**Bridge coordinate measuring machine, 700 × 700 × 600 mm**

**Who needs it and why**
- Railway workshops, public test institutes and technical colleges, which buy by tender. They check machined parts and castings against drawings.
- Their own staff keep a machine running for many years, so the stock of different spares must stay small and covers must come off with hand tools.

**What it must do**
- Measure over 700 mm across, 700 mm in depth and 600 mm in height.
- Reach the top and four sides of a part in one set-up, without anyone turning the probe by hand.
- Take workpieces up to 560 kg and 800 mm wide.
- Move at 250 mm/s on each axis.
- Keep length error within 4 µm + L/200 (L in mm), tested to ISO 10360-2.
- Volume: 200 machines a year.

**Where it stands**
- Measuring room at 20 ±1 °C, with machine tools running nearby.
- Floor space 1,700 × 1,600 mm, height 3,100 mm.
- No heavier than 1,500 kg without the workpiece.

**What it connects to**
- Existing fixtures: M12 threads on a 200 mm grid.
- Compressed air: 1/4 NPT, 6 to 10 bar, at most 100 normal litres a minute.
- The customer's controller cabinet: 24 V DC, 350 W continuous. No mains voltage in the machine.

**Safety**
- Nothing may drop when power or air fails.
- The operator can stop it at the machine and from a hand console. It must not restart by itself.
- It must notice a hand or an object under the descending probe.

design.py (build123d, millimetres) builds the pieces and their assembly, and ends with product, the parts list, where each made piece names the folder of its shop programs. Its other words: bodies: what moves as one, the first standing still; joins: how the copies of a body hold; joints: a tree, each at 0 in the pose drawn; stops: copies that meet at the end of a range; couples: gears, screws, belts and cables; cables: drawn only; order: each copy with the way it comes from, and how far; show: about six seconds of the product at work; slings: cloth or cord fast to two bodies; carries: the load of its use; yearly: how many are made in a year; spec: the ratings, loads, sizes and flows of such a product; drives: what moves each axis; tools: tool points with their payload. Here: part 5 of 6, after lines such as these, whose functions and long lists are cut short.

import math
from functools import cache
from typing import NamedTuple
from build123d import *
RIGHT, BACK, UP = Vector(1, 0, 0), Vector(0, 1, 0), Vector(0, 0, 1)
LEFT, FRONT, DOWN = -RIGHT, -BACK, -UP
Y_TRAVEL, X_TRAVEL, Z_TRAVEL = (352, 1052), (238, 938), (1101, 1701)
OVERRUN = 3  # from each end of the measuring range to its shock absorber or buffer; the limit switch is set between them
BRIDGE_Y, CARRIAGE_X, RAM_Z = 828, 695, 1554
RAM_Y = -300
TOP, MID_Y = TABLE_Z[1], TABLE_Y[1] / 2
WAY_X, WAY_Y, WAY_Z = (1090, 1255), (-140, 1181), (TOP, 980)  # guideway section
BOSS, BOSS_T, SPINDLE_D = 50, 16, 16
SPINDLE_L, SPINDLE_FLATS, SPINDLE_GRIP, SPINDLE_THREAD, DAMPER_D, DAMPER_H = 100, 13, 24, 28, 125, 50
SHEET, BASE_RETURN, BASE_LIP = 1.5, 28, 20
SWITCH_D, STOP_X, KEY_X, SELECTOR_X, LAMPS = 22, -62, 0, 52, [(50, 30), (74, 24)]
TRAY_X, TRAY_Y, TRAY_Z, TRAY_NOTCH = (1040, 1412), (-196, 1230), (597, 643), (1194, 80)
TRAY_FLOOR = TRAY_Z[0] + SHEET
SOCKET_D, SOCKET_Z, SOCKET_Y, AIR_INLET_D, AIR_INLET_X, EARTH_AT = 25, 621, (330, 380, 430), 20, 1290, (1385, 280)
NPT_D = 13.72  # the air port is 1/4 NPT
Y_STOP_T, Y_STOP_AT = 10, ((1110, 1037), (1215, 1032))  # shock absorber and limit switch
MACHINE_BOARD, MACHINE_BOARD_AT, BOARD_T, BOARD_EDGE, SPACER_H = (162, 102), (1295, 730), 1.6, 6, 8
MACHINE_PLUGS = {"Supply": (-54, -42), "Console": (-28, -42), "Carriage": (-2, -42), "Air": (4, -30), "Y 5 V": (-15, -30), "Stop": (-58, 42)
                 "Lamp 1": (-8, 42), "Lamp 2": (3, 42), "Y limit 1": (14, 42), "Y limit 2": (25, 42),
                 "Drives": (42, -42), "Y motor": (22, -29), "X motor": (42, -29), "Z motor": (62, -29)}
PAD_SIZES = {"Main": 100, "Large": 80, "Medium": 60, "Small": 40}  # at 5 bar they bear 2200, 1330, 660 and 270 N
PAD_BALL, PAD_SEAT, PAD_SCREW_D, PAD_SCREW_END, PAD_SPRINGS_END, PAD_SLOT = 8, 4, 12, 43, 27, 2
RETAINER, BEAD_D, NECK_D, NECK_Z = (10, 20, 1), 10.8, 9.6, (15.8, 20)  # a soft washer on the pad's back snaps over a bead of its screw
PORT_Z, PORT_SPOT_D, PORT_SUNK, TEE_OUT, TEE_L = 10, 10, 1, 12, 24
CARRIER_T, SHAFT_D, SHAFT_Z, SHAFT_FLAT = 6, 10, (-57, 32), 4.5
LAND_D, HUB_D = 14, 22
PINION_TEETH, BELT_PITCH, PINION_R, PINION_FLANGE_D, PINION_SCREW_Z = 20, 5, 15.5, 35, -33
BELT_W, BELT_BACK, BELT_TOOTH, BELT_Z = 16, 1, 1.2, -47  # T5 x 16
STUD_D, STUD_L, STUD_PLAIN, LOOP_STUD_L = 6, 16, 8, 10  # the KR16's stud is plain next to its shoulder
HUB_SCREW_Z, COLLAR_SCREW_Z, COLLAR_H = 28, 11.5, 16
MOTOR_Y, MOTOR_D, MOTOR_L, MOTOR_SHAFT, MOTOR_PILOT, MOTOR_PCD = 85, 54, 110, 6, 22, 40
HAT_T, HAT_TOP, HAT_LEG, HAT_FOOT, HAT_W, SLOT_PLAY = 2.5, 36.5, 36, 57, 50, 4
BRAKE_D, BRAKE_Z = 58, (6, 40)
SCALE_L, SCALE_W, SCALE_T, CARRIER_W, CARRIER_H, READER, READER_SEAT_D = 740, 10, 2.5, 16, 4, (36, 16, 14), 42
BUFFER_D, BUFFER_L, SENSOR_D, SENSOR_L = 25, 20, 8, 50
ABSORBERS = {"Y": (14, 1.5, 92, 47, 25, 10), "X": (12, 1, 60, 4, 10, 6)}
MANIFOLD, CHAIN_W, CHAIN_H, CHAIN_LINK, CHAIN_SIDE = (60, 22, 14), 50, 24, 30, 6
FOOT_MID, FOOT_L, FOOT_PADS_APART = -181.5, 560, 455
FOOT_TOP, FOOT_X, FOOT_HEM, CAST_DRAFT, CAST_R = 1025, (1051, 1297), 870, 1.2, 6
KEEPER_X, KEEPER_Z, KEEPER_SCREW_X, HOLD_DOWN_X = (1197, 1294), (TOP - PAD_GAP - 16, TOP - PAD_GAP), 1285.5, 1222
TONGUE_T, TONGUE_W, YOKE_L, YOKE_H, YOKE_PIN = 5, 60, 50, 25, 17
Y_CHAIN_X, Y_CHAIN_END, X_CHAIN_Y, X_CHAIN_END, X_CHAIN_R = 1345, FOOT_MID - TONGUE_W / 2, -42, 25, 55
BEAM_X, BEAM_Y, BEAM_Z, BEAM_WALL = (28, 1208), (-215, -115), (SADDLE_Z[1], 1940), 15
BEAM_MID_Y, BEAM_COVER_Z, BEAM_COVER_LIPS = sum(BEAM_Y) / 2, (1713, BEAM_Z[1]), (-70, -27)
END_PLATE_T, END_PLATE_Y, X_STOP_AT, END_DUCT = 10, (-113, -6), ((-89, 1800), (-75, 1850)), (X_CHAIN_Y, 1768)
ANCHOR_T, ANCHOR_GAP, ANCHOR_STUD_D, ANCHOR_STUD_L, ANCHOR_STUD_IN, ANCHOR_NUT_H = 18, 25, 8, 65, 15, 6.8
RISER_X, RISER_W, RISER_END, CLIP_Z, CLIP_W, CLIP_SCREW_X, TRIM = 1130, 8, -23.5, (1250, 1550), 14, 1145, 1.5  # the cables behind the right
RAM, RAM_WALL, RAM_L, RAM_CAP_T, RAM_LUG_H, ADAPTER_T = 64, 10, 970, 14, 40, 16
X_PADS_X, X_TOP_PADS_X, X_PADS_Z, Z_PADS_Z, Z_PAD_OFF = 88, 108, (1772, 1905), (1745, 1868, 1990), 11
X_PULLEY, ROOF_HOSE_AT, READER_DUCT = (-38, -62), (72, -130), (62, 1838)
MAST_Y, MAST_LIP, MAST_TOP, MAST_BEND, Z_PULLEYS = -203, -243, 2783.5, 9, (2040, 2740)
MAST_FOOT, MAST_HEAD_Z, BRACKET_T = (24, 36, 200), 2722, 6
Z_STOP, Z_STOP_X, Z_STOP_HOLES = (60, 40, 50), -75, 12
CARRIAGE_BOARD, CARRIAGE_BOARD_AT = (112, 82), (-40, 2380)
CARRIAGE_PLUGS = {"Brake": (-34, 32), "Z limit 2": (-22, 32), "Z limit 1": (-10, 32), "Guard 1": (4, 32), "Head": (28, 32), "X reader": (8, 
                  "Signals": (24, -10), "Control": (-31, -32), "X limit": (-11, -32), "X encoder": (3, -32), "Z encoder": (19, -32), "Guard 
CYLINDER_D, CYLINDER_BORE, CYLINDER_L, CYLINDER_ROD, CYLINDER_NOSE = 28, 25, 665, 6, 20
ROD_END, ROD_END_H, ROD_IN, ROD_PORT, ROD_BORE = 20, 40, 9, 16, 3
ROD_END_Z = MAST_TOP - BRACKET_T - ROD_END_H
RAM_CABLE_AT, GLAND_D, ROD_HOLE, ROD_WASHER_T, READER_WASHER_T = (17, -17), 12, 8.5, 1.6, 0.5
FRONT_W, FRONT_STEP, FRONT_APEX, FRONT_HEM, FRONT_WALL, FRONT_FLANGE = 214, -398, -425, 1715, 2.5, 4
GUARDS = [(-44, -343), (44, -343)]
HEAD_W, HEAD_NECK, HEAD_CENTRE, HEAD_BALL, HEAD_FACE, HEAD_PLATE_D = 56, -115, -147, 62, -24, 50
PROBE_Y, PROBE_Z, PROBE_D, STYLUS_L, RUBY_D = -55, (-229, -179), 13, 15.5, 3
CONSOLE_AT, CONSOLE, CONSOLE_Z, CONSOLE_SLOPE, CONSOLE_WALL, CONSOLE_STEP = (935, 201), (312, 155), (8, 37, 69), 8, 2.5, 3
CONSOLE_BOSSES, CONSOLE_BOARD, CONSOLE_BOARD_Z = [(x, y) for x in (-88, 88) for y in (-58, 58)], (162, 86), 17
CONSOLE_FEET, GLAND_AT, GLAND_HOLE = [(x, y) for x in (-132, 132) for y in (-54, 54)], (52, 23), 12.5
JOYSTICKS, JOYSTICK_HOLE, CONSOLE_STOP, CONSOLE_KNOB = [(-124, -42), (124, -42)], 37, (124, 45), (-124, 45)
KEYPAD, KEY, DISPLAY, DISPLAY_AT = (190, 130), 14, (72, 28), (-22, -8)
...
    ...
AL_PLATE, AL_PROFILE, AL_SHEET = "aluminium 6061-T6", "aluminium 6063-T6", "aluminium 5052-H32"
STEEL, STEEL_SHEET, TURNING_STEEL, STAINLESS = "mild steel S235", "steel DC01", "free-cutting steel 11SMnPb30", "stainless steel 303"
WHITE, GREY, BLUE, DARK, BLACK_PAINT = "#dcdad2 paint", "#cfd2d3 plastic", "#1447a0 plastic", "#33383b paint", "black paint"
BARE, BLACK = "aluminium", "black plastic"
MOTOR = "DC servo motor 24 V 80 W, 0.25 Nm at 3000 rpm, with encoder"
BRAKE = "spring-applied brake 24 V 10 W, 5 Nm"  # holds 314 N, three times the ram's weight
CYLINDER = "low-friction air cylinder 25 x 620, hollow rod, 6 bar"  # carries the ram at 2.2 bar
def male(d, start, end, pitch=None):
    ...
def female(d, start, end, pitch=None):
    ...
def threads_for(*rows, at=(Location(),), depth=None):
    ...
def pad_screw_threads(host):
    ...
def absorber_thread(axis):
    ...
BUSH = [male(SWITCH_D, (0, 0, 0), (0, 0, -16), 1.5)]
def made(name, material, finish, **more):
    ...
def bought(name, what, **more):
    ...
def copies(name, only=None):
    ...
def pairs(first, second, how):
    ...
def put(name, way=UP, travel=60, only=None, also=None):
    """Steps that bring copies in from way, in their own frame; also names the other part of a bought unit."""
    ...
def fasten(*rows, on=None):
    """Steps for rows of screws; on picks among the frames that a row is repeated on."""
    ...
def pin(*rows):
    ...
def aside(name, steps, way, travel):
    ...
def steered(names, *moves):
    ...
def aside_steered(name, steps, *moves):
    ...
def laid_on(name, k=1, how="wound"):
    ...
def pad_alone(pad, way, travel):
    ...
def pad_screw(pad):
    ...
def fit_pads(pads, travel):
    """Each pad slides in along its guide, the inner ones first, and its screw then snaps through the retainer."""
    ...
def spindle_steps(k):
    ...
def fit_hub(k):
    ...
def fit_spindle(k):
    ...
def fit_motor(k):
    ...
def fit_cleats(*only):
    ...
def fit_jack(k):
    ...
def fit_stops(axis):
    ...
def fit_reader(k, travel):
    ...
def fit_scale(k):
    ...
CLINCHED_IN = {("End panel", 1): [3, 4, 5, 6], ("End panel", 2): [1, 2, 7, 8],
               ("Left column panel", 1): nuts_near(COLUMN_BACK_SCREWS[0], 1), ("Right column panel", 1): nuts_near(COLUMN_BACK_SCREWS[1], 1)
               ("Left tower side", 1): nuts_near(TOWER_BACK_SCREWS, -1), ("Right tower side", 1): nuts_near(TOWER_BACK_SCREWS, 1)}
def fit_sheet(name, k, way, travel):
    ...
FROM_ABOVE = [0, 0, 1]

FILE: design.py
STAND_STEPS = (
    put("Side rail", only=[1, 2]) + put("Cross rail", only=[1, 2], travel=100) + put("Stand post", travel=100) + put("Side rail", only=[3, 4]) + put("Cross rail", only=[3, 4], travel=100)
    + put("Stand boss", DOWN) + put("Damper seat") + put("Panel stay")
    + put("Levelling spindle", DOWN) + put("Stand locknut") + put("Damper"))
# The pads that are fitted ahead of their guide hang by their retainers; the beam's have their screws turned back, and the others meet their guides face on.
EARLY_Y_PADS, EARLY_X_PADS, EARLY_Z_PADS = [p for p in Y_PADS if not p.preload], [p for p in X_PADS if p.normal == UP], [p for p in Z_PADS if p.normal == BACK]
FOOT_STEPS = (
    put("Drive foot") + put("Magnet", UP, 10, [1, 2]) + put("Striker") + fasten(STRIKER_SCREWS) + pin(FOOT_DOWELS) + put("Right column") + fasten(FOOT_SCREWS) + fit_reader(1, 200)
    + put("Manifold", only=[1]) + fasten(MANIFOLD_SCREWS, on=[1]) + fit_pads(EARLY_Y_PADS, 150))
KEEPER_STEPS = put("Keeper", DOWN) + fasten(KEEPER_SCREWS) + fit_pads([p for p in Y_PADS if p not in EARLY_Y_PADS], 150)
LEG_STEPS = put("Shoe") + pad_screw(LEFT_PAD) + put("Left column") + fasten(SHOE_SCREWS)
COLUMN_COVER_STEPS = (
    fit_cleats(3, 4) + put("Collar", travel=700) + fasten(COLLAR_SCREWS) + put("Edge grommet", travel=20) + put("Cable clip", BACK) + fasten(CLIP_SCREWS)
    + fit_sheet("Left column panel", 1, RIGHT, 100) + fit_sheet("Right column panel", 1, LEFT, 100)
    + put("Left column cover", travel=900) + put("Right column cover", travel=700) + fasten(*COLUMN_SCREWS, *COLUMN_BACK_SCREWS))
BEAM_STEPS = (
    put("Carriage") + aside("Z reader", put("Reader plate") + put("Reader", DOWN, 20, [3]) + fasten(Z_READER_SCREWS), MACHINE.way(FRONT), 150) + fasten(PLATE_SCREWS)
    + fit_pads(EARLY_Z_PADS, 200) + pin(GUIDE_DOWELS, WALL_DOWELS) + put("Carriage roof", BACK) + put("Carriage sole", BACK) + fasten(WALL_SCREWS)
    + aside("carriage back", put("Carriage back") + pin(BACK_DOWELS) + put("Magnet", UP, 10, [3, 4]) + fit_reader(2, 30), MACHINE.way(BACK), 60) + fasten(BACK_SCREWS)
    + fit_pads(EARLY_X_PADS, 200) + aside("beam", put("Beam") + fit_scale(2), MACHINE.way(RIGHT), 900) + fit_pads([p for p in X_PADS if p not in EARLY_X_PADS], 200)
    + put("Manifold", only=[2]) + fasten(MANIFOLD_SCREWS, on=[2]) + put("Chain arm", BACK) + fasten(CHAIN_ARM_SCREWS)
    + pin(*BEAM_DOWELS) + put("Left saddle", DOWN) + put("Right saddle", DOWN) + fasten(*BEAM_SCREWS) + put("End plate", travel=220) + fasten(END_PLATE_SCREWS)
    + fit_cleats(11, 12) + fasten(END_CLEAT_SCREWS) + fit_cleats(5, 6, 7, 8, 9, 10))
ANCHOR_STEPS = [step for k in (1, 2) for step in aside(f"anchor {k}", put("Belt anchor", only=[k]) + put("Anchor stud", UP, 20, [k]) + put("Anchor nut", UP, 35, [k]), ANCHOR_STUDS[k - 1].way(DOWN), 70)]
X_DRIVE_STEPS = (
    fit_stops("X") + put("Chain end", UP, 40, [4]) + fasten(X_CHAIN_SCREWS)
    + aside("X drive", put("X drive plate") + fit_spindle(2) + fit_hub(2), FROM_ABOVE, 150) + fasten(X_UNIT_SCREWS) + fit_motor(2)
    + laid_on("X belt", how="threaded") + laid_on("X belt loop", how="threaded") + ANCHOR_STEPS + put("Anchor nut", UP, 20, [3, 4])
    + put("Belt clamp", UP, 10, [3, 4]) + fasten(CLAMP_SCREWS, on=[3, 4])
    + steered(copies("Nip guard"), BACK * 3.6, DOWN * 55) + fasten(NIP_GUARD_SCREWS)
    + aside("beam cover", put("Beam cover") + put("Chain end", LEFT, 600, [2]) + fasten(CHAIN_FOOT_SCREWS, on=[2]), MACHINE.way(BACK), 100) + fasten(COVER_CLEAT_SCREWS, on=[1, 2, 3, 4]))
MAST_STEPS = (
    put("Mast") + put("Mast foot", FRONT) + fasten(MAST_SCREWS) + fit_spindle(3) + fit_hub(3) + fit_motor(3) + fit_jack(2)
    + put("Board spacer", only=range(5, 9)) + put("Carriage board") + fasten(CARRIAGE_BOARD_SCREWS) + put("Regulator") + fasten(REGULATOR_SCREWS))
RAM_CAP_STEPS = put("Ram cap") + put("Magnet", UP, 10, [5, 6]) + put("Balance cylinder", DOWN, 300, also="Balance piston") + put("Rod nut", DOWN, 30)
QUILL_STEPS = put("Ram") + fit_scale(3) + aside("ram cap", RAM_CAP_STEPS, FROM_ABOVE, 1000) + fasten(RAM_CAP_SCREWS) + put("Gland", UP, 15, [2])
RAM_STEPS = (
    aside("ram", QUILL_STEPS, MACHINE.way(FRONT), 250) + put("Guide plate", FRONT) + fasten(GUIDE_SCREWS) + fit_pads([p for p in Z_PADS if p not in EARLY_Z_PADS], 200)
    + put("Manifold", only=[3]) + fasten(MANIFOLD_SCREWS, on=[3]) + put("Blanking plug", UP, 20)
    + aside_steered("spindle 5", spindle_steps(5), FRONT * 34, UP * 150) + fit_hub(5) + put("Hub key", LEFT, 5, [9])
    + put("Brake", UP, 40, also="Brake rotor") + fasten(BRAKE_SCREWS) + put("Rod end", UP, 20) + put("Air elbow", UP, 10, [len(LAST) + 1])
    + put("Mast head", travel=80) + fasten(MAST_HEAD_SCREWS) + put("Rod washer", UP, 15) + fasten(ROD_SCREW) + put("Z stop", FRONT, 150) + fasten(Z_STOP_SCREWS) + fit_stops("Z")
    + laid_on("Z belt") + put("Belt clamp", UP, 10, [2]) + fasten(CLAMP_SCREWS, on=[2]))
Y_DRIVE_STEPS = (
    put("Drive post")
    + aside("Y drive", put("Y drive plate") + fit_spindle(1), MACHINE.way(RIGHT), 200)
    + aside("Y idler", put("Y idler plate") + fit_spindle(4) + fit_hub(4) + fit_jack(1), MACHINE.way(RIGHT), 200) + fasten(POST_SCREWS) + fit_hub(1) + fit_motor(1)
    + aside("yoke", put("Drive tongue") + put("Belt yoke", UP, 40) + fasten(YOKE_SCREWS), MACHINE.way(RIGHT), 250)
    + fasten(TONGUE_SCREWS) + put("Chain end", UP, 40, [3]) + fasten(Y_CHAIN_SCREWS) + laid_on("Y belt") + put("Belt clamp", UP, 10, [1]) + fasten(CLAMP_SCREWS, on=[1]))
NOSE_STEPS = (
    put("Nose") + put("Switch panel") + put("Stop ring", only=[1]) + put("Stop button", only=[1]) + put("Key switch") + put("Selector") + put("Lamp")
    + put("Switch nut", UP, 40, [1, 2, 3]) + put("Sensor nut", UP, 25, [9, 10]))
TRAY_STEPS = (
    put("Tray") + put("Socket", UP, 30) + put("Air inlet", UP, 30) + put("Socket nut", UP, 20) + put("Inlet nut", UP, 20)
    + fasten(EARTH_SCREW) + put("Earth nut", UP, 15, [1]) + put("Earth nut", UP, 15, [2]) + put("Chain end", only=[1]) + fasten(CHAIN_FOOT_SCREWS, on=[1]))

HOUSING_STEPS = (
    put("Sill", travel=30) + fasten(SILL_SCREWS) + put("Rib", FRONT, 200, [1]) + put("Rib", BACK, 200, [2]) + fasten(*RIB_SCREWS)
    + put("Stringer", RIGHT, 200) + fasten(*STRINGER_SCREWS) + put("Bellows ledge", FRONT, 1400) + fasten(LEDGE_SCREWS)
    + put("Y stop", FRONT, only=[1]) + put("Y stop", BACK, only=[2]) + fasten(*Y_STOP_SCREWS) + fit_stops("Y")
    + aside_steered("tray", TRAY_STEPS, DOWN * 60, RIGHT * 450) + fasten(TRAY_SCREWS)
    + put("Board spacer", only=range(1, 5)) + put("Machine board") + fasten(MACHINE_BOARD_SCREWS) + put("Air unit") + fasten(AIR_UNIT_SCREWS)
    + put("Front bellows") + put("Rear bellows") + put("Inner cover", LEFT, 80) + fasten(INNER_COVER_SCREWS) + put("Outer cover", RIGHT, 200) + fasten(OUTER_COVER_SCREWS)
    + aside("nose", NOSE_STEPS, MACHINE.way(FRONT), 300) + put("Tail", BACK, 250) + fasten(END_COVER_SCREWS, END_COVER_INNER_SCREWS))
COVER_STEPS = (
    put("Left cap", travel=230) + put("Right cap", travel=230) + fasten(*CAP_SCREWS)
    + aside("apron", put("Tower apron") + put("Light barrier", DOWN, 20) + put("Sensor nut", UP, 15, [7, 8]), [0, 0, -1], 200) + put("Apron screw", UP, 11, [3, 4])
    + aside("tower front", put("Tower front") + fasten(FRONT_SCREWS), MACHINE.way(FRONT), 100) + put("Apron screw", UP, 11, [1, 2])
    + fit_sheet("Left tower side", 1, LEFT, 100) + fit_sheet("Right tower side", 1, RIGHT, 100) + fasten(*TOWER_SCREWS, TOE_SCREWS) + fasten(COVER_CLEAT_SCREWS, on=[5, 6])
    + put("Tower back", BACK) + fasten(TOWER_BACK_SCREWS) + put("Lid spacer") + put("Tower lid") + fasten(LID_SCREWS, LID_SPACER_SCREWS))
HEAD_STEPS = (
    pin(ADAPTER_DOWELS)
    + aside("head", [{"put": ["Head body-1", "Head swivel-1", "Head plate-1"]}] + pin(HEAD_DOWELS) + put("Head adapter") + fasten(HEAD_SCREWS), [0, 0, -1], 40)
    + steered(copies("Adapter screw", [1, 2]), DOWN * 26, LEFT * 80) + steered(copies("Adapter screw", [3, 4]), DOWN * 26, RIGHT * 80)
    + put("Probe", DOWN, 10) + put("Stylus", DOWN, 10))
CONSOLE_TOP_STEPS = (
    put("Console top") + put("Keypad") + put("Display") + put("Joystick") + fasten(JOYSTICK_SCREWS) + put("Stop ring", only=[2]) + put("Stop button", only=[2])
    + put("Switch nut", UP, 60, [4]) + put("Potentiometer", DOWN) + put("Sensor nut", UP, 20, [11]) + put("Knob"))
CONSOLE_STEPS = (
    put("Console base") + put("Console foot", DOWN) + put("Console board") + fasten(CONSOLE_BOARD_SCREWS) + put("Gland", UP, 15, [1]) + put("Gland nut", UP, 12)
    + aside("console top", CONSOLE_TOP_STEPS, FROM_ABOVE, 60) + fasten(CONSOLE_SCREWS))
ORDER = (
    put("Floor plate") + aside("stand", STAND_STEPS, FROM_ABOVE, 100)
    + fit_sheet("End panel", 1, FRONT, 100) + fit_sheet("End panel", 2, BACK, 100) + fasten(END_PANEL_SCREWS) + put("Side panel", FRONT) + fasten(SIDE_PANEL_SCREWS)
    + aside("granite", put("Table") + put("Table insert") + pin(GUIDEWAY_DOWELS) + put("Guideway") + fit_scale(1), FROM_ABOVE, 100)
    + aside("foot", FOOT_STEPS, FROM_ABOVE, 200) + KEEPER_STEPS + pad_alone(LEFT_PAD, UP, 60) + aside("left leg", LEG_STEPS, FROM_ABOVE, 100) + COLUMN_COVER_STEPS
    + pin(*SADDLE_DOWELS) + aside("crossbeam", BEAM_STEPS, FROM_ABOVE, 100) + fasten(*SADDLE_SCREWS) + X_DRIVE_STEPS + aside_steered("mast", MAST_STEPS, BACK * 3, UP * 250) + fasten(MAST_FOOT_SCREWS)
    + RAM_STEPS + Y_DRIVE_STEPS + HOUSING_STEPS + COVER_STEPS + HEAD_STEPS + aside("console", CONSOLE_STEPS, FROM_ABOVE, 100)
    + put("Sphere base") + fasten(SPHERE_SCREW) + put("Sphere post") + put("Sphere stem") + put("Reference sphere"))

WELDS = ([[f"Cross rail-{k + n}", f"Side rail-{k + m}", "weld"] for k in (0, 2) for n in (1, 2) for m in (1, 2)]  # MIG fillets
         + [[f"Stand post-{n + 1}", f"Side rail-{k + n // 2 + 1}", "weld"] for k in (0, 2) for n in range(4)]
         + pairs(copies("Stand boss"), copies("Side rail", [1, 1, 2, 2]), "weld") + pairs(copies("Damper seat"), copies("Side rail", [3, 3, 4, 4]), "weld")
         + pairs(copies("Panel stay"), copies("Stand post", [1, 1, 3, 3, 4, 4, 2, 2]), "weld"))
# Set screws, roller studs, the anchors' studs and the sphere's stem are set with locking adhesive, and the balance rod with sealant
# Each carbon face is bonded by a thin film on the lands between the grooves; the pad is then lapped flat to 1 micron and tested for flow and lift
PAD_COPIES = [f"{p.size} pad-{[q.size for q in PADS[:n]].count(p.size)}" for n, p in enumerate(PADS, 1)]
BONDS = ([["Guideway-1", "Table-1", "glue"]] + [[c, "Table-1", "glue"] for c in copies("Table insert")]
         + [join for size in PAD_SIZES for join in pairs(copies(f"{size} carbon face"), copies(f"{size} pad"), "glue")]
         + pairs(copies("Ball seat"), PAD_COPIES, "glue") + pairs(copies("Pad retainer"), PAD_COPIES, "glue")
         + pairs(copies("Magnet"), ["Drive foot-1"] * 2 + ["Carriage back-1"] * 2 + ["Ram cap-1"] * 2, "glue") + [["Edge grommet-1", "Collar-1", "glue"]]
         + pairs(copies("Scale carrier"), ["Guideway-1", "Beam-1", "Ram-1"], "glue")  # on elastic tape
         + pairs(copies("Scale"), copies("Scale carrier"), "glue")  # fixed at its middle only, and free to slide elsewhere
         + pairs(["Front bellows-1", "Rear bellows-1"] * 2, copies("Y stop") + ["Collar-1"] * 2, "glue")  # hook-and-loop tape, so that they come off
         + [[c, "Console base-1", "glue"] for c in copies("Console foot")]
         + [["Keypad-1", "Console top-1", "glue"], ["Display-1", "Keypad-1", "glue"], ["Reference sphere-1", "Sphere stem-1", "glue"]])
PRESSED = [[c, f"{name}-{k}", "press"] for (name, k), nuts in CLINCHED_IN.items() for c in copies("Clinch nut", nuts)] + [["Knob-1", "Potentiometer-1", "press"]]
DOWELLED = ["Table", "Drive foot", "Left column", "Right column", "Beam", "Beam", "Carriage", "Carriage back", "Carriage", "Ram", "Head body"]
PRESSED += [[c, f"{name}-1", "press"] for row, name in zip(DOWELS, DOWELLED) for c in copies(row.name)]  # granite and ceramic have bonded steel bushes for them
PRESSED += [["Blanking plug-1", "Manifold-3", "press"]]  # held by the fitting's collet
RESTING = ([["Table-1", c, "rests"] for c in copies("Damper")] + pairs(copies("Levelling spindle"), copies("Floor plate"), "rests")
           + [[c, "Table-1", "rests"] for c in copies("Console foot")])


def slide(name, on, moves, way, travel, now):
    return {"name": name, "type": "slide", "on": on.body, "moves": moves.body, "at": moves.point((0, BEAM_MID_Y * (moves is not QUILL), TOP * (moves is BRIDGE) + mid(BEAM_Z) * (moves is CARRIAGE))),
            "axis": MACHINE.way(way), "range": [travel[0] - OVERRUN - now, travel[1] + OVERRUN - now]}


def hinge(on, moves, at=(0, 0, 0), way=UP, name=None, **more):
    return {"name": name or moves.body, "type": "hinge", "on": on.body, "moves": moves.body, "at": moves.point(at), "axis": moves.way(way), **more}


def belted(follows, drive, between, belt, **more):
    return {"follows": follows, "drive": drive, "between": between, "belt": belt, **more}


JOINTS = [slide("Y", MACHINE, BRIDGE, BACK, Y_TRAVEL, BRIDGE_Y), slide("X", BRIDGE, CARRIAGE, RIGHT, X_TRAVEL, CARRIAGE_X), slide("Z", CARRIAGE, QUILL, UP, Z_TRAVEL, RAM_Z),
          hinge(QUILL, SWIVEL, (0, 0, HEAD_CENTRE), name="A", range=[-180, 180]), hinge(SWIVEL, WRIST, (0, HEAD_FACE, HEAD_CENTRE), FRONT, name="B", range=[-180, 180]),
          *map(hinge, BLOCKS, SHAFTS), *map(hinge, BLOCKS, ROTORS), *map(hinge, [*ROLLERS.values(), *LOOP_ROLLERS.values()], SEATS["Roller"] + SEATS["Loop roller"])]
# Each motor turns its shaft, whose pinion pulls the belt; the rollers only run along. The couples lead from the slide back through a roller
COUPLES = [
    belted("Y roller", "Y", ["Roller-1", "Belt yoke-1"], "Y belt-1"), belted("Y shaft", "Y roller", ["Pinion-1", "Roller-1"], "Y belt-1", crossed=True),
    belted("Y idler", "Y shaft", ["Pinion-4", "Pinion-1"], "Y belt-1"),
    *({"follows": f"X roller {k}", "drive": "X", "between": [f"Loop roller-{k}", "X belt-1"], "friction": True} for k in (1, 2)),
    belted("X shaft", "X roller 1", ["Pinion-2", "Loop roller-1"], "X belt loop-1", crossed=True),
    belted("Z roller", "Z", ["Roller-2", "Ram cap-1"], "Z belt-1"), belted("Z shaft", "Z roller", ["Pinion-3", "Roller-2"], "Z belt-1", crossed=True),
    belted("Z idler", "Z shaft", ["Pinion-5", "Pinion-3"], "Z belt-1"),
    *(belted(f"{axis} motor", f"{axis} shaft", [f"Motor pinion-{k}", f"Reduction wheel-{k}"], f"Motor belt-{k}") for k, axis in enumerate(DRIVES, 1))]

# 0.25 Nm times 10, over a pitch radius of 15.9, less losses. The amplifiers hold the peak to what ten belt teeth bear, and X to what its pads' preloads do.
AXIS_DRIVES = [{"joint": axis, "by": [f"Motor-{k}", f"Motor rotor-{k}"], "rated": rated, "peak": peak, "speed": 250, "brake": axis == "Z"}
               for k, (axis, rated, peak) in enumerate((("Y", 145, 350), ("X", 60, 150), ("Z", 145, 350)), 1)]
HEAD_DRIVES = [{"joint": axis, "by": parts, "rated": 0.5, "peak": 1, "speed": 40, "brake": True}
               for axis, parts in (("A", ["Head body-1", "Head swivel-1"]), ("B", ["Head swivel-1", "Head plate-1"]))]


def lead(d, finish, *runs):
    """A cable or hose through corners (x, y, z) or (x, y, z, radius); each run is a seat and its corners."""
    spots = [(seat.body, Vector(*seat.point([*p][:3])), ([*p][3:] or [3 * d + 1])[0]) for seat, *points in runs for p in points]
    legs = [b[1] - a[1] for a, b in zip(spots, spots[1:])]
    through = [(*spots[0][:2], legs[0])]
    for (body, corner, radius), into, onward in zip(spots[1:], legs, legs[1:]):
        cut = min(radius * math.tan(math.radians(into.get_angle(onward)) / 2), (corner - through[-1][1]).length - 0.2, onward.length - 0.4)
        through += [(body, corner + leg.normalized() * by, leg) for leg, by in ((into, -cut), (onward, cut))[:1 + (cut > 0.5)]]
    through.append((*spots[-1][:2], legs[-1]))
    return {"d": d, "finish": finish, "through": [[body, [round(v, 1) for v in at], [round(v, 3) for v in way.normalized()]] for body, at, way in through]}


def draped(d, finish, seat, points):
    """A loose cable that curves through its points."""
    points = [Vector(*seat.point(p)) for p in points]
    ways = [(b - p).normalized() + (p - a).normalized() for a, p, b in zip(points, points[1:], points[2:])]
    ways = [points[1] - points[0], *ways, points[-1] - points[-2]]
    return {"d": d, "finish": finish, "through": [[seat.body, [*p], [round(v, 3) for v in way.normalized()]] for p, way in zip(points, ways)]}


def backward(run):
    return run[0], *run[:0:-1]


def plugged(seat, spot, out):
    """The last run of a lead, down onto an upright plug of a board."""
    return seat, (*spot, out), (*spot, BOARD_T + 6)


def at_machine_board(name, out=38):
    return plugged(MACHINE_BOARD_SEAT, MACHINE_PLUGS[name], out)


def at_carriage_board(name, out=35):
    return plugged(CARRIAGE_BOARD_SCREWS.on[0], CARRIAGE_PLUGS[name], out)


def at_console_board(name):
    return plugged(SEATS["Console board"][0], CONSOLE_PLUGS[name], 20)


def from_socket(k, x, dy=0, dz=0):
    return MACHINE, (TRAY_X[1] - 16, SOCKET_Y[k] + dy, SOCKET_Z + dz), (x, SOCKET_Y[k] + dy, SOCKET_Z + dz)


def at_motor(axis, side, encoder=False):
    r, z = (22, HAT_TOP + MOTOR_L - 9) if encoder else (MOTOR_D / 2, HAT_TOP + MOTOR_L - 32)
    return DRIVES[axis], (side * (r + 24), MOTOR_Y, z), (side * r, MOTOR_Y, z)


def at_sensor(k):
    return SENSORS[k], (0, 0, -SENSOR_L - 15), (0, 0, -SENSOR_L)


def from_reader(k, side, out):
    return READERS[k], (side * READER[0] / 2, 0, -READER[2] / 2), (side * out, 0, -READER[2] / 2)


def from_manifold(k, x, out):
    return MANIFOLDS[k], (x, MANIFOLD[1] / 2, MANIFOLD[2] / 2), (x, out, MANIFOLD[2] / 2)


def manifold_end(k, side, out=22):
    return MANIFOLDS[k], (side * MANIFOLD[0] / 2, 2, MANIFOLD[2] / 2), (side * (MANIFOLD[0] / 2 + out), 2, MANIFOLD[2] / 2)


def chained(k, lane, start=-2):
    """The way through an energy chain, lane to the right of its middle or behind it."""
    out, rise = ((Y_CHAIN_OUT, Y_CHAIN_RISE), (X_CHAIN_OUT, X_CHAIN_RISE))[k]
    r = (rise - CHAIN_H) / 2
    end = out / 2 + span(Y_TRAVEL) / 4 + OVERRUN + 2 * CHAIN_LINK + r
    return (CHAIN_FEET[k], (start, -lane, CHAIN_H / 2), *[(end, -lane, z, r) for z in (CHAIN_H / 2, rise - CHAIN_H / 2)]), (CHAIN_HEADS[k], (start, lane, CHAIN_H / 2))


DECK_Z, DECK_Y, RUN_Z, LOW_RUN_Z = 1050, -55, 612, 603  # over the foot, and close behind the column so as to clear the rear rib; in two layers along the tray


def over_foot(lane):
    return BRIDGE, *[(Y_CHAIN_X + lane, Y_CHAIN_END - 40, z) for z in (KEEPER_Z[0] - TONGUE_T - CHAIN_H / 2, DECK_Z - lane)]


def to_carriage(lane):
    """From the top of the riser through the X chain, past the belt and up behind the mast."""
    y, x, low = X_CHAIN_Y + lane, 92 + lane, BEAM_COVER_Z[0] + SHEET + CHAIN_H / 2
    return ((BRIDGE, (RISER_X, y, END_DUCT[1]), (1040, y, END_DUCT[1]), (940, y, low)), *chained(1, lane),
            (CARRIAGE, (x, y, X_CHAIN_TOP - CHAIN_H / 2), (x, -64, 1900), (x, -64, 1950), (x, -35, 2000), (x, -35, 2160)))


def up_the_column(x, z, lane):
    return BRIDGE, (x, DECK_Y, z), (x, DECK_Y, 1130), (RISER_X, X_CHAIN_Y + lane, 1220)


def trunk(lane):
    """From the tray through both chains to the carriage."""
    return *chained(0, lane), over_foot(lane), (BRIDGE, (Y_CHAIN_X + lane, DECK_Y, DECK_Z - lane)), up_the_column(RISER_X - lane, DECK_Z - lane, lane), *to_carriage(lane)


def through_notch(name, x, *more, z=RUN_Z):
    """From a plug of the machine board back through the front rib."""
    return backward(at_machine_board(name)), (MACHINE, (x, -53, z), *more)


def motor_lead(axis, x):
    lane = LANES[f"{axis} motor"]
    return *through_notch(f"{axis} motor", x, (x, 300 - 4 * lane, LOW_RUN_Z), (Y_CHAIN_X + lane, 400 - 4 * lane, LOW_RUN_Z), (Y_CHAIN_X + lane, 450, LOW_RUN_Z), z=LOW_RUN_Z), *trunk(lane)


def round_guide(pads, way):
    """The way of a hose through the tees of a ring of pads, which it enters heading along way."""
    points = []
    for pad, onward in zip(pads, pads[1:] + pads[-1:]):
        points += [pad.tee - way * (TEE_L / 2), pad.tee + way * (TEE_L / 2)]
        if pad.normal.dot(onward.normal) == 0:
            gap = onward.tee - pad.tee
            points.append(pad.tee + way * gap.dot(way) + pad.port * (gap.dot(pad.port) / 2))
            way = -pad.normal
    return link_of(pads[0]), *points[:-1]


def up_the_mast(name, *points):
    """From the ram's left side through the mast's upper window to the carriage board."""
    x = CARRIAGE_BOARD_AT[0] - CARRIAGE_PLUGS[name][0]
    return (CARRIAGE, *points, (x, -216, 2500), (x, -154, 2500)), at_carriage_board(name)


WIRE, POWER, HOSE, LINKS = "grey rubber", "black rubber", "#2a7fd0 plastic", "black plastic"
LANES = {"air": -15.5, "control": -9.5, "signals": -3, "sensor": 3, "X motor": 8.5, "Z motor": 15}
CONSOLE_CABLE = [(987, 36, 873), (987, 26, 873), (987, 10, 871), (987, -32, 833), (987, -64, 745), (985, -40, 612), (980, -4, 456), (975, 36, 296), (975, 52, 163), (985, 32, 60),
                 (1008, -23, 4), (1073, -44, 4), (1184, -6, 4), (1275, 110, 4), (1380, 250, 4), *((x, SOCKET_Y[0], z) for x, z in ((1450, 90), (1480, 540), (1460, 612), (1440, SOCKET_Z), (1420, SOCKET_Z)))]
GAP_Z, SIDE_GAP_X, ROOF_GAP_Z = WAY_Z[1] + PORT_Z, WAY_X[0] - PORT_Z, BEAM_Z[1] + PORT_Z
RAM_GAP_X, RAM_GAP_Y = RAM / 2 + PORT_Z, about(RAM_Y, RAM + 2 * PORT_Z)

# Rails, all from the controller cabinet through the power socket (8 A a pole, motor poles doubled):
#   three amplifier outputs, 24 V, 4.2 A rated and 10.5 A peak -> the machine board's motor relays -> Y, X and Z motor, each by its own 2 x 1.5 mm2 cable;
#   24 V control, 2 A, fused on the machine board -> air valve, power lamp, console and carriage board;
#   24 V safe, 1 A, from the control rail through both stop relays -> motor relays, ready lamp, the cabinet's drive contactor, Z brake and head motors;
#   5 V, 0.6 A, from the converter on the carriage board -> X and Z reader and encoder;
#   5 V, 0.3 A, from the converter on the machine board, fed by the control rail -> signal socket, where it joins the leads of Y reader and encoder;
#   5 V, 0.1 A, from the converter on the console board -> joysticks, speed knob, keypad and display.
# Signal socket -> the cabinet's counters and head driver: Y reader and Y encoder directly;
#   X and Z reader and encoder, both light barriers, the head's bus and the probe through the carriage board's signal cable.
#   The light barriers look down beside the ram and report how far their beams reach; the controller stops when that is less than the ram stands out.
# Stop circuit, two channels with a force-guided relay each. The first: one contact of both stop buttons, supply and balance pressure switch, key, selector and six limit switches.
#   The second, on the ground side: the other contact of both stop buttons. The relays hold themselves, and come back only if both have dropped and the selector
#   is then turned to its third position. Held there, it also bridges the limit switches, so that an axis can be driven off one.
#   When the safe rail drops, the motor relays take the motors off their amplifiers and put them on braking resistors, which stop the bridge in 45 mm and the
#   carriage in 30; the head is dead, and the spring sets the Z brake. The air valve stays on.
# The Z brake opens only on the safe rail and while the cabinet, once the Z servo holds, drives its transistor; a sense line reports the transistor's state.
# Earth: power socket -> the stud in the tray, which is screwed to the ribs; no mains voltage enters the machine.
# Air, 50 normal l/min at 5 bar: inlet -> service unit -> Y, X and Z manifold, the last one plugged -> a row of tees and an elbow for each set of pads;
#   X manifold -> regulator with pressure switch -> rod end -> hollow rod -> balance cylinder.
# Plugs and cable ties are left out, and the sockets stand open for the cabinet's cables
CABLES = [
    draped(6, "#e0a81c rubber", MACHINE, CONSOLE_CABLE),
    # Energy chains by their side bands
    *(lead(CHAIN_SIDE, LINKS, *chained(k, side * (CHAIN_W - CHAIN_SIDE) / 2, CHAIN_LINK + 10)) for k in (0, 1) for side in (-1, 1)),
    # Motors
    lead(8, POWER, *through_notch("Drives", 1258, (1258, 200, LOW_RUN_Z), (1250, 290, SOCKET_Z + 4), z=LOW_RUN_Z), backward(from_socket(1, 1250, 3, 4))),
    lead(6, POWER, *through_notch("Y motor", 1313, (1313, 110, LOW_RUN_Z), (1375, 190, 640), z=LOW_RUN_Z), at_motor("Y", -1)),
    lead(6, POWER, *motor_lead("X", 1288), (CARRIAGE, (20, -110, 2160)), at_motor("X", -1)),
    lead(6, POWER, *motor_lead("Z", 1300), (CARRIAGE, (MOTOR_Y, -88, 2175)), at_motor("Z", 1)),
    lead(4, WIRE, backward(at_carriage_board("Brake")), (CARRIAGE, (0, -154, 2640), (0, -180, 2680), (0, -180, Z_PULLEYS[1] - BRAKE_D / 2))),
    # Control
    lead(3, "#9ab82a rubber", from_socket(1, 1383, 0, -7), (MACHINE, (1383, EARTH_AT[1] + 30, TRAY_FLOOR + 4.7), (EARTH_AT[0], EARTH_AT[1] + 4, TRAY_FLOOR + 4.7))),
    lead(6, POWER, *through_notch("Supply", 1264, (1264, SOCKET_Y[1] - 5, RUN_Z)), (MACHINE, (TRAY_X[1] - 16, SOCKET_Y[1] - 5, SOCKET_Z - 3))),
    lead(5, WIRE, *through_notch("Console", 1275, (1275, SOCKET_Y[0], RUN_Z)), backward(from_socket(0, 1370))),
    lead(5, WIRE, *through_notch("Carriage", 1300, (1300, 250, RUN_Z), (Y_CHAIN_X + LANES["control"], 420, RUN_Z)), *trunk(LANES["control"]), (CARRIAGE, (0, -120, 2290)), at_carriage_board("Control")),
    lead(4, WIRE, *through_notch("Air", 1310, (1310, 1130, RUN_Z), (1250, 1150, 660), (1241, 1150, 786)), (AIR_UNIT_SEAT, (54, 56, 46))),
    *(lead(4, WIRE, (PANEL, (x, 0, -37), (x, 0, -52), (x, -90, -70)), at_machine_board(name)) for name, x in (("Stop", STOP_X), ("Key", KEY_X), ("Selector", SELECTOR_X))),
    *(lead(3.5, WIRE, (PANEL, (*p, -20), (*p, -62), (p[0] + 12, -90, -78)), at_machine_board(f"Lamp {k}")) for k, p in enumerate(LAMPS, 1)),
    lead(3.5, WIRE, backward(at_sensor(0)), (MACHINE, (1290, -176, 1032), (1330, -80, 980)), at_machine_board("Y limit 1")),
    lead(3.5, WIRE, backward(at_sensor(1)), (MACHINE, (1290, 1217, 1032), (1378, 1120, 900), (1378, -53, 900)), at_machine_board("Y limit 2")),
    lead(3.5, WIRE, backward(at_sensor(2)), (BRIDGE, (14, -75, 1850), (14, BEAM_MID_Y, 1850), (1225, BEAM_MID_Y, 1850), (1225, -100, 1850), (1160, -75, 1850)), at_sensor(3)),
    lead(3.5, WIRE, backward(at_sensor(3)), (BRIDGE, (RISER_X, X_CHAIN_Y + LANES["sensor"], 1820)), *to_carriage(LANES["sensor"]), (CARRIAGE, (-20, -110, 2290)), at_carriage_board("X limit")),
    lead(3.5, WIRE, backward(at_sensor(4)), *up_the_mast("Z limit 1", (-112, -250, 1994), (-112, -250, 2480), (-104, -216, 2500))),
    lead(3.5, WIRE, backward(at_sensor(5)), *up_the_mast("Z limit 2", (-112, -254, 2762), (-112, -254, 2540), (-104, -216, 2510))),
    lead(3.5, WIRE, (REGULATOR_SCREWS.on[0], (0, 0, 68), (0, 0, 88)), (CARRIAGE, (6, -109, 2378)), at_carriage_board("Balance")),
    # Signals
    lead(7, POWER, from_socket(2, Y_CHAIN_X + LANES["signals"], 0, -3), *trunk(LANES["signals"]), (CARRIAGE, (-40, -100, 2290)), at_carriage_board("Signals", 50)),
    lead(4, WIRE, from_socket(2, 1380, -5, 4), (MACHINE, (1384, 350, 660), (1398, 250, 650)), at_motor("Y", -1, True)),
    lead(3, WIRE, *through_notch("Y 5 V", 1287, (1287, 290, RUN_Z), (1330, 345, 633)), backward(from_socket(2, 1375, 0, 8))),
    lead(4, WIRE, from_socket(2, Y_CHAIN_X + LANES["sensor"], 5, 4), *chained(0, LANES["sensor"]), over_foot(LANES["sensor"]), (BRIDGE, (*FOOT_LEAD_AT, DECK_Z - LANES["sensor"])),
         backward(from_reader(0, -1, FOOT_MID - FOOT_LEAD_AT[1]))),
    lead(4, WIRE, from_reader(1, 1, READER_DUCT[0]), (CARRIAGE, (READER_DUCT[0], -70, READER_DUCT[1]), (84, -56, READER_DUCT[1]), (84, -56, 1950), (60, -35, 2000), (50, -35, 2200), (-48, -130, 2394)),
         at_carriage_board("X reader")),
    lead(4, WIRE, from_reader(2, 1, 22), (CARRIAGE, (Z_SCALE_X, -253, 1845), (Z_SCALE_X, -253, 1993), (34, -256, 2020), (34, -256, 2230), (20, -160, 2240), (-76, -130, 2370)), at_carriage_board("Z reader")),
    lead(4, WIRE, backward(at_motor("X", -1, True)), (CARRIAGE, (0, -150, 2250)), at_carriage_board("X encoder")),
    lead(4, WIRE, backward(at_motor("Z", 1, True)), (CARRIAGE, (60, -90, 2200), (-59, -140, 2300)), at_carriage_board("Z encoder")),
    lead(3, WIRE, *up_the_mast("Guard 1", (*GUARDS[0], FRONT_HEM + 8.5), (*GUARDS[0], 2035), (-112, -300, 2035), (-112, -260, 2470), (-104, -216, 2490))),
    lead(3, WIRE, (CARRIAGE, (*GUARDS[1], FRONT_HEM + 8.5), (*GUARDS[1], 2035), (64, -230, 2100), (64, -230, 2260), (40, -160, 2265), (-74, -154, 2300)), at_carriage_board("Guard 2")),
    lead(4, POWER, backward(at_carriage_board("Head")), (CARRIAGE, (-68, -154, 2530), (70, -170, 2530), (70, -260, 2530), (108, -317, 2500), (108, -317, 2250, 28), (50, -317, 2250, 28)),
         (QUILL, (50, RAM_CABLE_AT[1], RAM_L + 54), (*RAM_CABLE_AT, RAM_L + 54), (*RAM_CABLE_AT, 200), (0, 0, 60), (0, 0, -ADAPTER_T))),

    # Console
    lead(6, "#e0a81c rubber", (DESK, (CONSOLE_PLUGS["Cable"][0] + 5, CONSOLE_PLUGS["Cable"][1], CONSOLE_BOARD_Z + 5), (98, CONSOLE_PLUGS["Cable"][1], CONSOLE_BOARD_Z + 5), (120, *GLAND_AT), (CONSOLE[0] / 2 + 6, *GLAND_AT))),
    *(lead(2.5, WIRE, (SLOPED, (x - math.copysign(18, x), y, -22), (x * 0.7, y, -22)), at_console_board(f"Joystick {k}")) for k, (x, y) in enumerate(JOYSTICKS, 1)),
    *(lead(3.5, WIRE, (SLOPED, (x - math.copysign(9.5, x), y, z), (x * 0.7, y - 5, z)), at_console_board(name)) for name, (x, y), z in (("Stop", CONSOLE_STOP, -30), ("Knob", CONSOLE_KNOB, -10))),
    lead(1, WIRE, (SLOPED, (*DISPLAY_AT, 0), (*DISPLAY_AT, -15)), at_console_board("Keypad")),
    # Air
    lead(6, HOSE, (MACHINE, (AIR_INLET_X, TRAY_Y[1] - 16, SOCKET_Z), (AIR_INLET_X, 1165, SOCKET_Z), (1392, 1130, 690)), (AIR_UNIT_SEAT, (-97, 14, 29), (-70, 14, 29))),
    lead(6, HOSE, (AIR_UNIT_SEAT, (70, 14, 29), (95, 14, 29)), (MACHINE, (1200, 1085, RUN_Z), (1285, 1085, RUN_Z), (1285, 440, RUN_Z), (Y_CHAIN_X + LANES["air"], 440, RUN_Z)),
         *chained(0, LANES["air"]), over_foot(LANES["air"]), (BRIDGE, (Y_CHAIN_X + LANES["air"] - 40, Y_MANIFOLD.position.Y - 2, DECK_Z - LANES["air"])), backward(manifold_end(0, -1, 60))),
    lead(6, HOSE, manifold_end(0, 1, 66), (BRIDGE, (1066, DECK_Y, DECK_Z)), up_the_column(RISER_X - 24, DECK_Z, LANES["air"]),
         *to_carriage(LANES["air"])[:-1], (CARRIAGE, (42, X_CHAIN_Y + LANES["air"], X_CHAIN_TOP - CHAIN_H / 2), (76, -58, 1837), (76, -64, 1900), (42, -64, 1945)), backward(manifold_end(1, -1, 30))),
    lead(6, HOSE, manifold_end(1, 1, 19), (CARRIAGE, (42, -173, 2170), (52, -380, 2170)), backward(manifold_end(2, 1))),
    *(lead(4, HOSE, from_manifold(0, x, 33), (BRIDGE, (FOOT_HOSE_AT[0] + 4 * side, FOOT_HOSE_AT[1], GAP_Z), (SIDE_GAP_X, FOOT_HOSE_AT[1] + 5 * side, GAP_Z),
                                              (SIDE_GAP_X, FOOT_HOSE_AT[1] + 5 * side, 885), (SIDE_GAP_X, ring[0].tee.Y, 885)), round_guide(ring, UP))
      for ring, x, side in zip(Y_RINGS, (12, 0), (-1, 1))),
    lead(4, HOSE, from_manifold(0, -12, 28), (BRIDGE, (1250, -313, FOOT_TOP + 3), (1250, -46, FOOT_TOP + 3), (1150, -46, FOOT_TOP + 3), (1150, -46, 1800), (1225, -70, 1800), (1225, BEAM_MID_Y, 1800),
                                              (14, BEAM_MID_Y, 1800), (14, LEFT_PAD.tee.Y, 1700), (14, LEFT_PAD.tee.Y, LEFT_PAD.tee.Z)), round_guide([LEFT_PAD], RIGHT)),
    *(lead(4, HOSE, from_manifold(1, x, 32), (CARRIAGE, (ROOF_HOSE_AT[0], ROOF_HOSE_AT[1] - 4 * side, ROOF_GAP_Z), (40 * side, -135, ROOF_GAP_Z), (36 * side, -205, ROOF_GAP_Z),
                                              (ring[0].tee.X, -205, ROOF_GAP_Z)), round_guide(ring, BACK)) for ring, x, side in zip(X_RINGS, (0, 12), (-1, 1))),
    *(lead(4, HOSE, from_manifold(2, x, 40), (CARRIAGE, (x, RAM_GAP_Y[0], X_PADS_Z[1]), (26, RAM_GAP_Y[0], X_PADS_Z[1] + lift), (26, RAM_GAP_Y[0], ring[0].tee.Z)), round_guide(ring, LEFT))
      for ring, x, lift in zip(Z_RINGS, (-12, 0), (-25, 18))),
    lead(4, HOSE, from_manifold(2, 12, 40), (CARRIAGE, (12, RAM_GAP_Y[0], X_PADS_Z[1]), (12, RAM_GAP_Y[0], TWIST_PADS[0].tee.Z),
                                             *[(x, y, TWIST_PADS[0].tee.Z) for x, y in ((RAM_GAP_X, RAM_GAP_Y[0]), (RAM_GAP_X, RAM_GAP_Y[1]), (-RAM_GAP_X, RAM_GAP_Y[1]))], TWIST_PADS[1].tee + BACK * (TEE_L / 2))),
    lead(4, HOSE, from_manifold(1, -12, 28), (CARRIAGE, (68, -44, 1995), (68, -44, 2140), (102, -173, 2300)), (REGULATOR_SCREWS.on[0], (0, 42, 24), (0, 19, 24))),
    lead(4, HOSE, (REGULATOR_SCREWS.on[0], (0, -19, 24), (0, -34, 24)), (CARRIAGE, (26, -173, 2560), (50, -240, 2580), (50, -272, ROD_END_Z + ROD_PORT)),
         (ROD_ELBOW, (0, -28, TEE_OUT), (0, -TEE_L / 2, TEE_OUT))),
]

SPHERE_TOP = Vector(*SPHERE_INSERT, TOP) + Vector(*SPHERE_POST_AT, SPHERE_BASE_T + SPHERE_POST_H) + STEM_END + STEM_WAY * 4 + UP * (SPHERE_D / 2)
TOUCH = SPHERE_TOP + UP * 0.5 - Vector(CARRIAGE_X, BRIDGE_Y + RAM_Y + PROBE_Y, RAM_Z + PROBE_Z[0] - STYLUS_L - RUBY_D / 2)
SHOW = [{"move": {"X": TOUCH.X, "Y": TOUCH.Y, "Z": TOUCH.Z + 25}, "seconds": 1.2}, {"move": {"Z": TOUCH.Z}, "seconds": 0.5},
        {"move": {"Z": 100}, "seconds": 1.5}, {"move": {"X": -420, "Y": -400, "A": 90, "B": 90}, "seconds": 2.3},
        {"move": {"Z": -330}, "seconds": 1.7}, {"move": {"X": 0, "Y": 0, "Z": 0, "A": 0, "B": 0}, "seconds": 2}]

product = {
    "name": "Moving-bridge coordinate measuring machine",
    "yearly": 200,
    "pieces": {
        **made("Floor plate", "cast iron", BLACK_PAINT),
        **made("Levelling spindle", TURNING_STEEL, "zinc steel", threads=[male(SPINDLE_D, (0, 0, SPINDLE_THREAD), (0, 0, SPINDLE_L))]),
        **made("Side rail", STEEL, DARK),
        **made("Cross rail", STEEL, DARK),
        **made("Stand post", STEEL, DARK),
        **made("Stand boss", STEEL, DARK, threads=[female(SPINDLE_D, (0, 0, 0), (0, 0, BOSS_T))]),
        **made("Damper seat", STEEL, DARK, threads=[female(SPINDLE_D, (0, 0, 0), (0, 0, BOSS_T))]),
        **made("Panel stay", STEEL, DARK),
        **bought("Damper", "rubber-metal damper 125 x 50, M16, 12 kN, 2.2 kN/mm", material="rubber NR", finish="black rubber", grams=1450, threads=[male(SPINDLE_D, (0, 0, 0), (0, 0, -BOSS_T))]),
        **bought("Stand locknut", "ISO4035 M16"),
        **made("End panel", STEEL_SHEET, DARK),
        **made("Side panel", STEEL_SHEET, DARK),
        **bought("Clinch nut", "CLINCH M4"),
        **bought("Table", "granite surface plate 1189 x 1041 x 205, lapped, grade 00", material="granite", finish="#26282a paint", grams=761000, threads=threads_for(*RIB_SCREWS, SILL_SCREWS) + threads_for(POST_SCREWS, at=(Y_UNIT, Y_IDLER))),
        **bought("Guideway", "granite straight edge 1321 x 165 x 130, lapped on four sides", material="granite", finish="#26282a paint", grams=84700, threads=threads_for(*Y_STOP_SCREWS)),
        **made("Table insert", STAINLESS, "stainless steel"),
        **made("Rib", AL_SHEET, BARE),
        **made("Stringer", AL_PROFILE, BARE),
        **made("Sill", AL_PROFILE, BARE),
        **made("Bellows ledge", AL_PROFILE, BARE),
        **made("Tray", STEEL_SHEET, DARK),
        **made("Inner cover", STEEL_SHEET, WHITE),
        **made("Outer cover", STEEL_SHEET, WHITE),
        **made("Nose", "ABS", WHITE),
        **made("Tail", "ABS", WHITE),
        **made("Switch panel", AL_SHEET, DARK),
        **bought("Stop ring", "yellow legend ring for a 22 mm stop button", material="PC", finish="#e8b81a plastic"),
        **bought("Stop button", "emergency stop button 22 mm, 2 NC, 24 V 3 A", material="PA6", finish="#c8202a plastic", grams=45, threads=BUSH),
        **bought("Key switch", "key switch 22 mm, 24 V 3 A", material="zinc", finish="chrome", grams=60, threads=BUSH),
        **bought("Selector", "selector switch 22 mm: off, on, and spring-return reset with limit override, 2 NO and 1 changeover, 24 V 3 A", material="PA6", finish=BLACK, grams=40, threads=BUSH),
        **bought("Switch nut", "lock ring M22 x 1.5", material="PA6", finish=BLACK, threads=[female(SWITCH_D, (0, 0, 0), (0, 0, 5), 1.5)]),
        **bought("Lamp", "LED indicator 8 mm, 24 V 10 mA", material="PC", finish="#9fd84a plastic", grams=4, threads=[male(8, (0, 0, 0), (0, 0, -15), 1)]),
        **bought("Socket", "keyed circular panel socket M25 x 1, inserts from 20 poles of 8 A to 40 of 3 A", material="zinc", finish="nickel", grams=70, threads=[male(SOCKET_D, (0, 0, 0), (0, 0, -16), 1)]),
        **bought("Air inlet", "bulkhead air fitting 1/4 NPT, 10 bar", material="brass", finish="brass", grams=60, threads=[female(NPT_D, (0, 0, 4), (0, 0, 14), 1.411), male(AIR_INLET_D, (0, 0, 0), (0, 0, -16), 1.5)]),
        **bought("Socket nut", "socket nut M25 x 1", material="brass", finish="nickel", threads=[female(SOCKET_D, (0, 0, 0), (0, 0, 5), 1)]),
        **bought("Inlet nut", "ISO4035 M20x1.5"),
        **bought("Earth nut", "ISO4032 M5"),
        **bought("Air unit", "air service unit 10 bar, 150 l/min: 24 V shut-off valve, two filters, regulator, pressure switch", material="aluminium", finish="#8d9296 paint", grams=1400),
        **made("Machine board", "FR4", "green"),
        **made("Carriage board", "FR4", "green"),
        **bought("Board spacer", "spacer 8 x 4.3 x 8", material="brass", finish="nickel"),
        **made("Y stop", AL_SHEET, BARE, threads=[female(d, (x, -Y_STOP_T / 2, z), (x, Y_STOP_T / 2, z), pitch) for (d, pitch), (x, z) in zip((ABSORBERS["Y"][:2], (SENSOR_D, 1)), Y_STOP_AT)]),
        **bought("Front bellows", "pleated way cover 198 x 26, 140 to 900 long", material="fabric", finish="#1c2f86 paint", grams=450),
        **bought("Rear bellows", "pleated way cover 198 x 26, 90 to 850 long", material="fabric", finish="#1c2f86 paint", grams=400),
        **bought("Chain end", "end link of an energy chain 50 x 24, with brass M4 inserts and a comb for cable ties", material="PA6", finish=BLACK, grams=15, threads=[female(4, (*p, 0), (*p, CHAIN_FLOOR)) for p in CHAIN_HOLES]),
        **made("Main pad", AL_PLATE, "black anodised aluminium"),
        **bought("Main carbon face", "porous carbon disc 100 x 4 with stock for lapping, its rim sealed", material="graphite", finish=BLACK, grams=53),
        **made("Large pad", AL_PLATE, "black anodised aluminium"),
        **bought("Large carbon face", "porous carbon disc 80 x 4 with stock for lapping, its rim sealed", material="graphite", finish=BLACK, grams=34),
        **made("Medium pad", AL_PLATE, "black anodised aluminium"),
        **bought("Medium carbon face", "porous carbon disc 60 x 4 with stock for lapping, its rim sealed", material="graphite", finish=BLACK, grams=19),
        **made("Small pad", AL_PLATE, "black anodised aluminium"),
        **bought("Small carbon face", "porous carbon disc 40 x 4 with stock for lapping, its rim sealed", material="graphite", finish=BLACK, grams=9),
        **made("Ball seat", "bearing steel 100Cr6", "steel"),
        **bought("Pad retainer", "flat polyurethane washer 10 x 20 x 1, 90 Shore A", material="TPU", finish=BLACK),
        **bought("Air elbow", "push-in elbow 4 mm, M5", material="PBT", finish="#2a5fb0 plastic", grams=4, threads=[male(5, (0, 0, 0), (0, 0, -4))]),
        **bought("Air tee", "push-in tee 4 mm, M5", material="PBT", finish="#2a5fb0 plastic", grams=5, threads=[male(5, (0, 0, 0), (0, 0, -4))]),
        **made("Ball screw", "alloy steel 42CrMo4", "blackened steel", threads=[male(PAD_SCREW_D, (0, 0, NECK_Z[1]), (0, 0, PAD_SCREW_END), 1)]),
        **made("Spring screw", TURNING_STEEL, "blackened steel", threads=[male(PAD_SCREW_D, (0, 0, NECK_Z[1]), (0, 0, PAD_SCREW_END), 1)]),
        **bought("Light springs", "stack of 18 single disc springs DIN 2093 A 8, 10.8 free, 8.9 at 150 N", material="spring steel", finish="blackened steel", grams=2),
        **bought("Heavy springs", "stack of 7 nested triples of disc springs DIN 2093 A 8, 9.8 free, 8.9 at 550 N", material="spring steel", finish="blackened steel", grams=2),
        **bought("Pad ball", "BALL 8"),
        **bought("Pad locknut", "ISO4035 M12x1"),
        **bought("Manifold", "push-in manifold, 2 x 6 mm and 3 x 4 mm, 10 bar", material="PBT", finish="#2a5fb0 plastic", grams=25),
        **bought("Blanking plug", "push-in blanking plug 6 mm", material="PBT", finish=BLACK),
        **made("Bearing block", AL_PLATE, BARE),
        **made("X bearing block", AL_PLATE, BARE),
        **made("Nip guard", AL_SHEET, BARE),
        **bought("Bearing outer ring", "BEARING 6000"),
        **bought("Bearing inner ring", "BEARING 6000"),
        **made("Bearing spacer", AL_PLATE, BARE),
        **made("Shaft spacer", TURNING_STEEL, "steel"),
        **made("Drive shaft", "steel C45", "steel"),
        **bought("Pinion", "toothed pulley 20 T5 x 16, flanged, bore 10 H7 with keyway", material="aluminium", finish="aluminium", grams=45, threads=[female(4, (SHAFT_D / 2, 0, PINION_SCREW_Z), (HUB_D / 2, 0, PINION_SCREW_Z))]),
        **bought("Hub key", "parallel key DIN 6885 A 3 x 3 x 14", material="steel", finish="steel"),
        **made("Wheel spacer", TURNING_STEEL, "steel"),
        **bought("Reduction wheel", "toothed pulley 180 2GT x 9, hobbed, bore 10 H7 with keyway", material="aluminium", finish="aluminium", grams=305, threads=[female(4, (SHAFT_D / 2, 0, HUB_SCREW_Z), (HUB_D / 2, 0, HUB_SCREW_Z))]),
        **made("Idler collar", AL_PLATE, BARE),
        **bought("Hub set screw", "ISO4026 M4x6"),
        **made("Motor bracket", STEEL_SHEET, "zinc steel"),
        **bought("Motor", MOTOR, material="steel", finish=BLACK_PAINT, grams=900, threads=threads_for(MOTOR_SCREWS)),
        **bought("Motor rotor", MOTOR, material="steel", finish="steel", grams=300),
        **bought("Motor pinion", "toothed pulley 18 2GT x 9, bore 6", material="aluminium", finish="aluminium", grams=6, threads=[female(3, (MOTOR_SHAFT / 2, 0, HUB_SCREW_Z), (7.5, 0, HUB_SCREW_Z))]),
        **bought("Motor set screw", "ISO4026 M3x5"),
        **bought("Motor belt", "toothed belt 2GT-400 x 9", material="rubber CR", finish="black rubber"),
        **bought("Y belt", "toothed belt T5-1900 x 16, steel cord", material="TPU", finish="#cfc9b8 plastic"),
        **bought("X belt", "toothed belt T5 x 16, open, steel cord", material="TPU", finish="#cfc9b8 plastic"),
        **bought("X belt loop", "toothed belt T5 x 16, steel cord: the loop of the X belt", material="TPU", finish="#cfc9b8 plastic"),
        **bought("Z belt", "toothed belt T5-1500 x 16, steel cord", material="TPU", finish="#cfc9b8 plastic"),
        **bought("Roller stud", "cam follower KR16, M6", material="steel", finish="steel", grams=8, threads=[male(STUD_D, (0, 0, -STUD_PLAIN), (0, 0, -STUD_L))]),
        **bought("Roller", "cam follower KR16, M6", material="steel", finish="steel", grams=11),
        **bought("Loop roller stud", "ball-bearing belt idler 30 x 17, M6 stud", material="steel", finish="steel", grams=12, threads=[male(STUD_D, (0, 0, 0), (0, 0, -LOOP_STUD_L))]),
        **bought("Loop roller", "ball-bearing belt idler 30 x 17, M6 stud", material="aluminium", finish="aluminium", grams=40),
        **bought("Brake", BRAKE, material="steel", finish="zinc steel", grams=420),
        **bought("Brake rotor", BRAKE, material="steel", finish="steel", grams=40),
        **made("Y drive plate", AL_SHEET, BARE),
        **made("Y idler plate", AL_SHEET, BARE),
        **made("X drive plate", AL_SHEET, BARE),
        **made("Drive post", AL_PLATE, BARE),
        **made("Cleat", AL_PROFILE, BARE),
        **bought("Jack nut", "ISO4032 M4"),
        **made("Belt clamp", AL_SHEET, BARE),
        **made("Belt yoke", AL_PLATE, BARE),
        **made("Belt anchor", AL_PLATE, BARE),
        **bought("Anchor stud", f"ROD M{ANCHOR_STUD_D}x{ANCHOR_STUD_L}"),
        **bought("Anchor nut", f"ISO4032 M{ANCHOR_STUD_D}"),
        **made("Drive tongue", STEEL, "zinc steel"),
        **made("Scale carrier", AL_PROFILE, BARE),
        **bought("Scale", "glass-ceramic scale 736 x 10 x 2.5, 20 micron grating", material="glass", finish="#c9a63c paint", grams=46),
        **bought("Reader", "optical read head 5 V, 0.2 micron, with reference mark", material="zinc", finish=BLACK_PAINT, grams=25, threads=threads_for(READER_SCREWS[1])),
        **made("Reader plate", AL_SHEET, BARE),
        **bought("Reader washer", "ISO7089 M3"),
        **bought("Magnet", "MAGNET 10x3"),
        **bought("Y absorber", "hydraulic shock absorber M14 x 1.5, stroke 25, for 205 kg at 0.25 m/s with 350 N pushing", material="steel", finish="blackened steel", grams=85, threads=absorber_thread("Y")),
        **bought("Y absorber nut", "ISO4035 M14x1.5"),
        **made("Striker", AL_PLATE, BARE),
        **bought("X absorber", "hydraulic shock absorber M12 x 1, stroke 10, for 60 kg at 0.25 m/s", material="steel", finish="blackened steel", grams=40, threads=absorber_thread("X")),
        **bought("X absorber nut", "ISO4035 M12x1"),
        **bought("Buffer", "rubber buffer 25 x 20, M6", material="rubber NR", finish="black rubber", grams=18, threads=[male(6, (0, 0, 0), (0, 0, -6))]),
        **bought("Limit switch", "magnetic reed limit switch M8 x 1 x 50, NC, 24 V 0.5 A, opens at 11.5 mm", material="brass", finish="nickel", grams=15, threads=[male(SENSOR_D, (0, 0, 4 - SENSOR_L), (0, 0, 0), 1)]),
        **bought("Sensor nut", "ISO4035 M8x1"),
        **made("Drive foot", "aluminium A356", BARE, threads=pad_screw_threads("Drive foot")),
        **made("Keeper", AL_PLATE, BARE, threads=pad_screw_threads("Keeper")),
        **made("Right column", AL_PROFILE, BARE),
        **made("Left column", AL_PROFILE, BARE),
        **made("Shoe", AL_PLATE, BARE, threads=pad_screw_threads("Shoe")),
        **made("Left saddle", AL_PLATE, BARE),
        **made("Right saddle", AL_PLATE, BARE),
        **bought("Beam", "alumina guide tube 203 x 100 x 1180, ground and lapped", material="ceramic", finish="#f2f2ee paint", grams=37500, threads=threads_for(*BEAM_SCREWS, *CAP_SCREWS, depth=BEAM_WALL) + threads_for(CLEAT_SCREWS, at=END_CLEATS)),
        **made("End plate", AL_PLATE, BARE, threads=[female(d, (-END_PLATE_T / 2, *p), (END_PLATE_T / 2, *p), 1) for d, p in zip((ABSORBERS["X"][0], SENSOR_D), X_STOP_AT)]),
        **made("Left column cover", AL_SHEET, WHITE),
        **made("Right column cover", AL_SHEET, WHITE),
        **made("Left column panel", AL_SHEET, WHITE),
        **made("Right column panel", AL_SHEET, WHITE),
        **made("Left cap", "ABS", BLUE),
        **made("Right cap", "ABS", BLUE),
        **made("Beam cover", AL_SHEET, WHITE),
        **made("Collar", AL_SHEET, WHITE),
        **bought("Edge grommet", "self-adhesive edge grommet strip for 2 mm sheet", material="rubber EPDM", finish="black rubber"),
        **bought("Cable clip", "screw-on cable clip 8 x 40", material="PA6", finish=BLACK),
        **made("Carriage", "aluminium A356", BARE, threads=pad_screw_threads("Carriage")),
        **made("Carriage roof", AL_PLATE, "black anodised aluminium", threads=pad_screw_threads("Carriage roof")),
        **made("Carriage sole", AL_PLATE, "black anodised aluminium", threads=pad_screw_threads("Carriage sole")),
        **made("Carriage back", AL_PLATE, "black anodised aluminium", threads=pad_screw_threads("Carriage back")),
        **made("Guide plate", AL_PLATE, "black anodised aluminium", threads=pad_screw_threads("Guide plate")),
        **made("Chain arm", AL_PROFILE, BARE),
        **made("Mast", AL_SHEET, BARE),
        **made("Mast foot", AL_PROFILE, BARE),
        **made("Mast head", AL_SHEET, BARE),
        **made("Z stop", AL_PROFILE, BARE, threads=[female(SENSOR_D, (-Z_STOP_HOLES, BELT_Z, 0), (-Z_STOP_HOLES, BELT_Z, -BRACKET_T), 1)]),
        **bought("Regulator", "precision air regulator 0.1 to 4 bar, with a 24 V pressure switch on its gauge port", material="aluminium", finish="#8d9296 paint", grams=210),
        **bought("Balance piston", CYLINDER, material="stainless steel", finish="stainless steel", grams=130, threads=[male(CYLINDER_ROD, (0, 0, ROD_END_Z - 7), (0, 0, ROD_END_Z + ROD_IN))]),
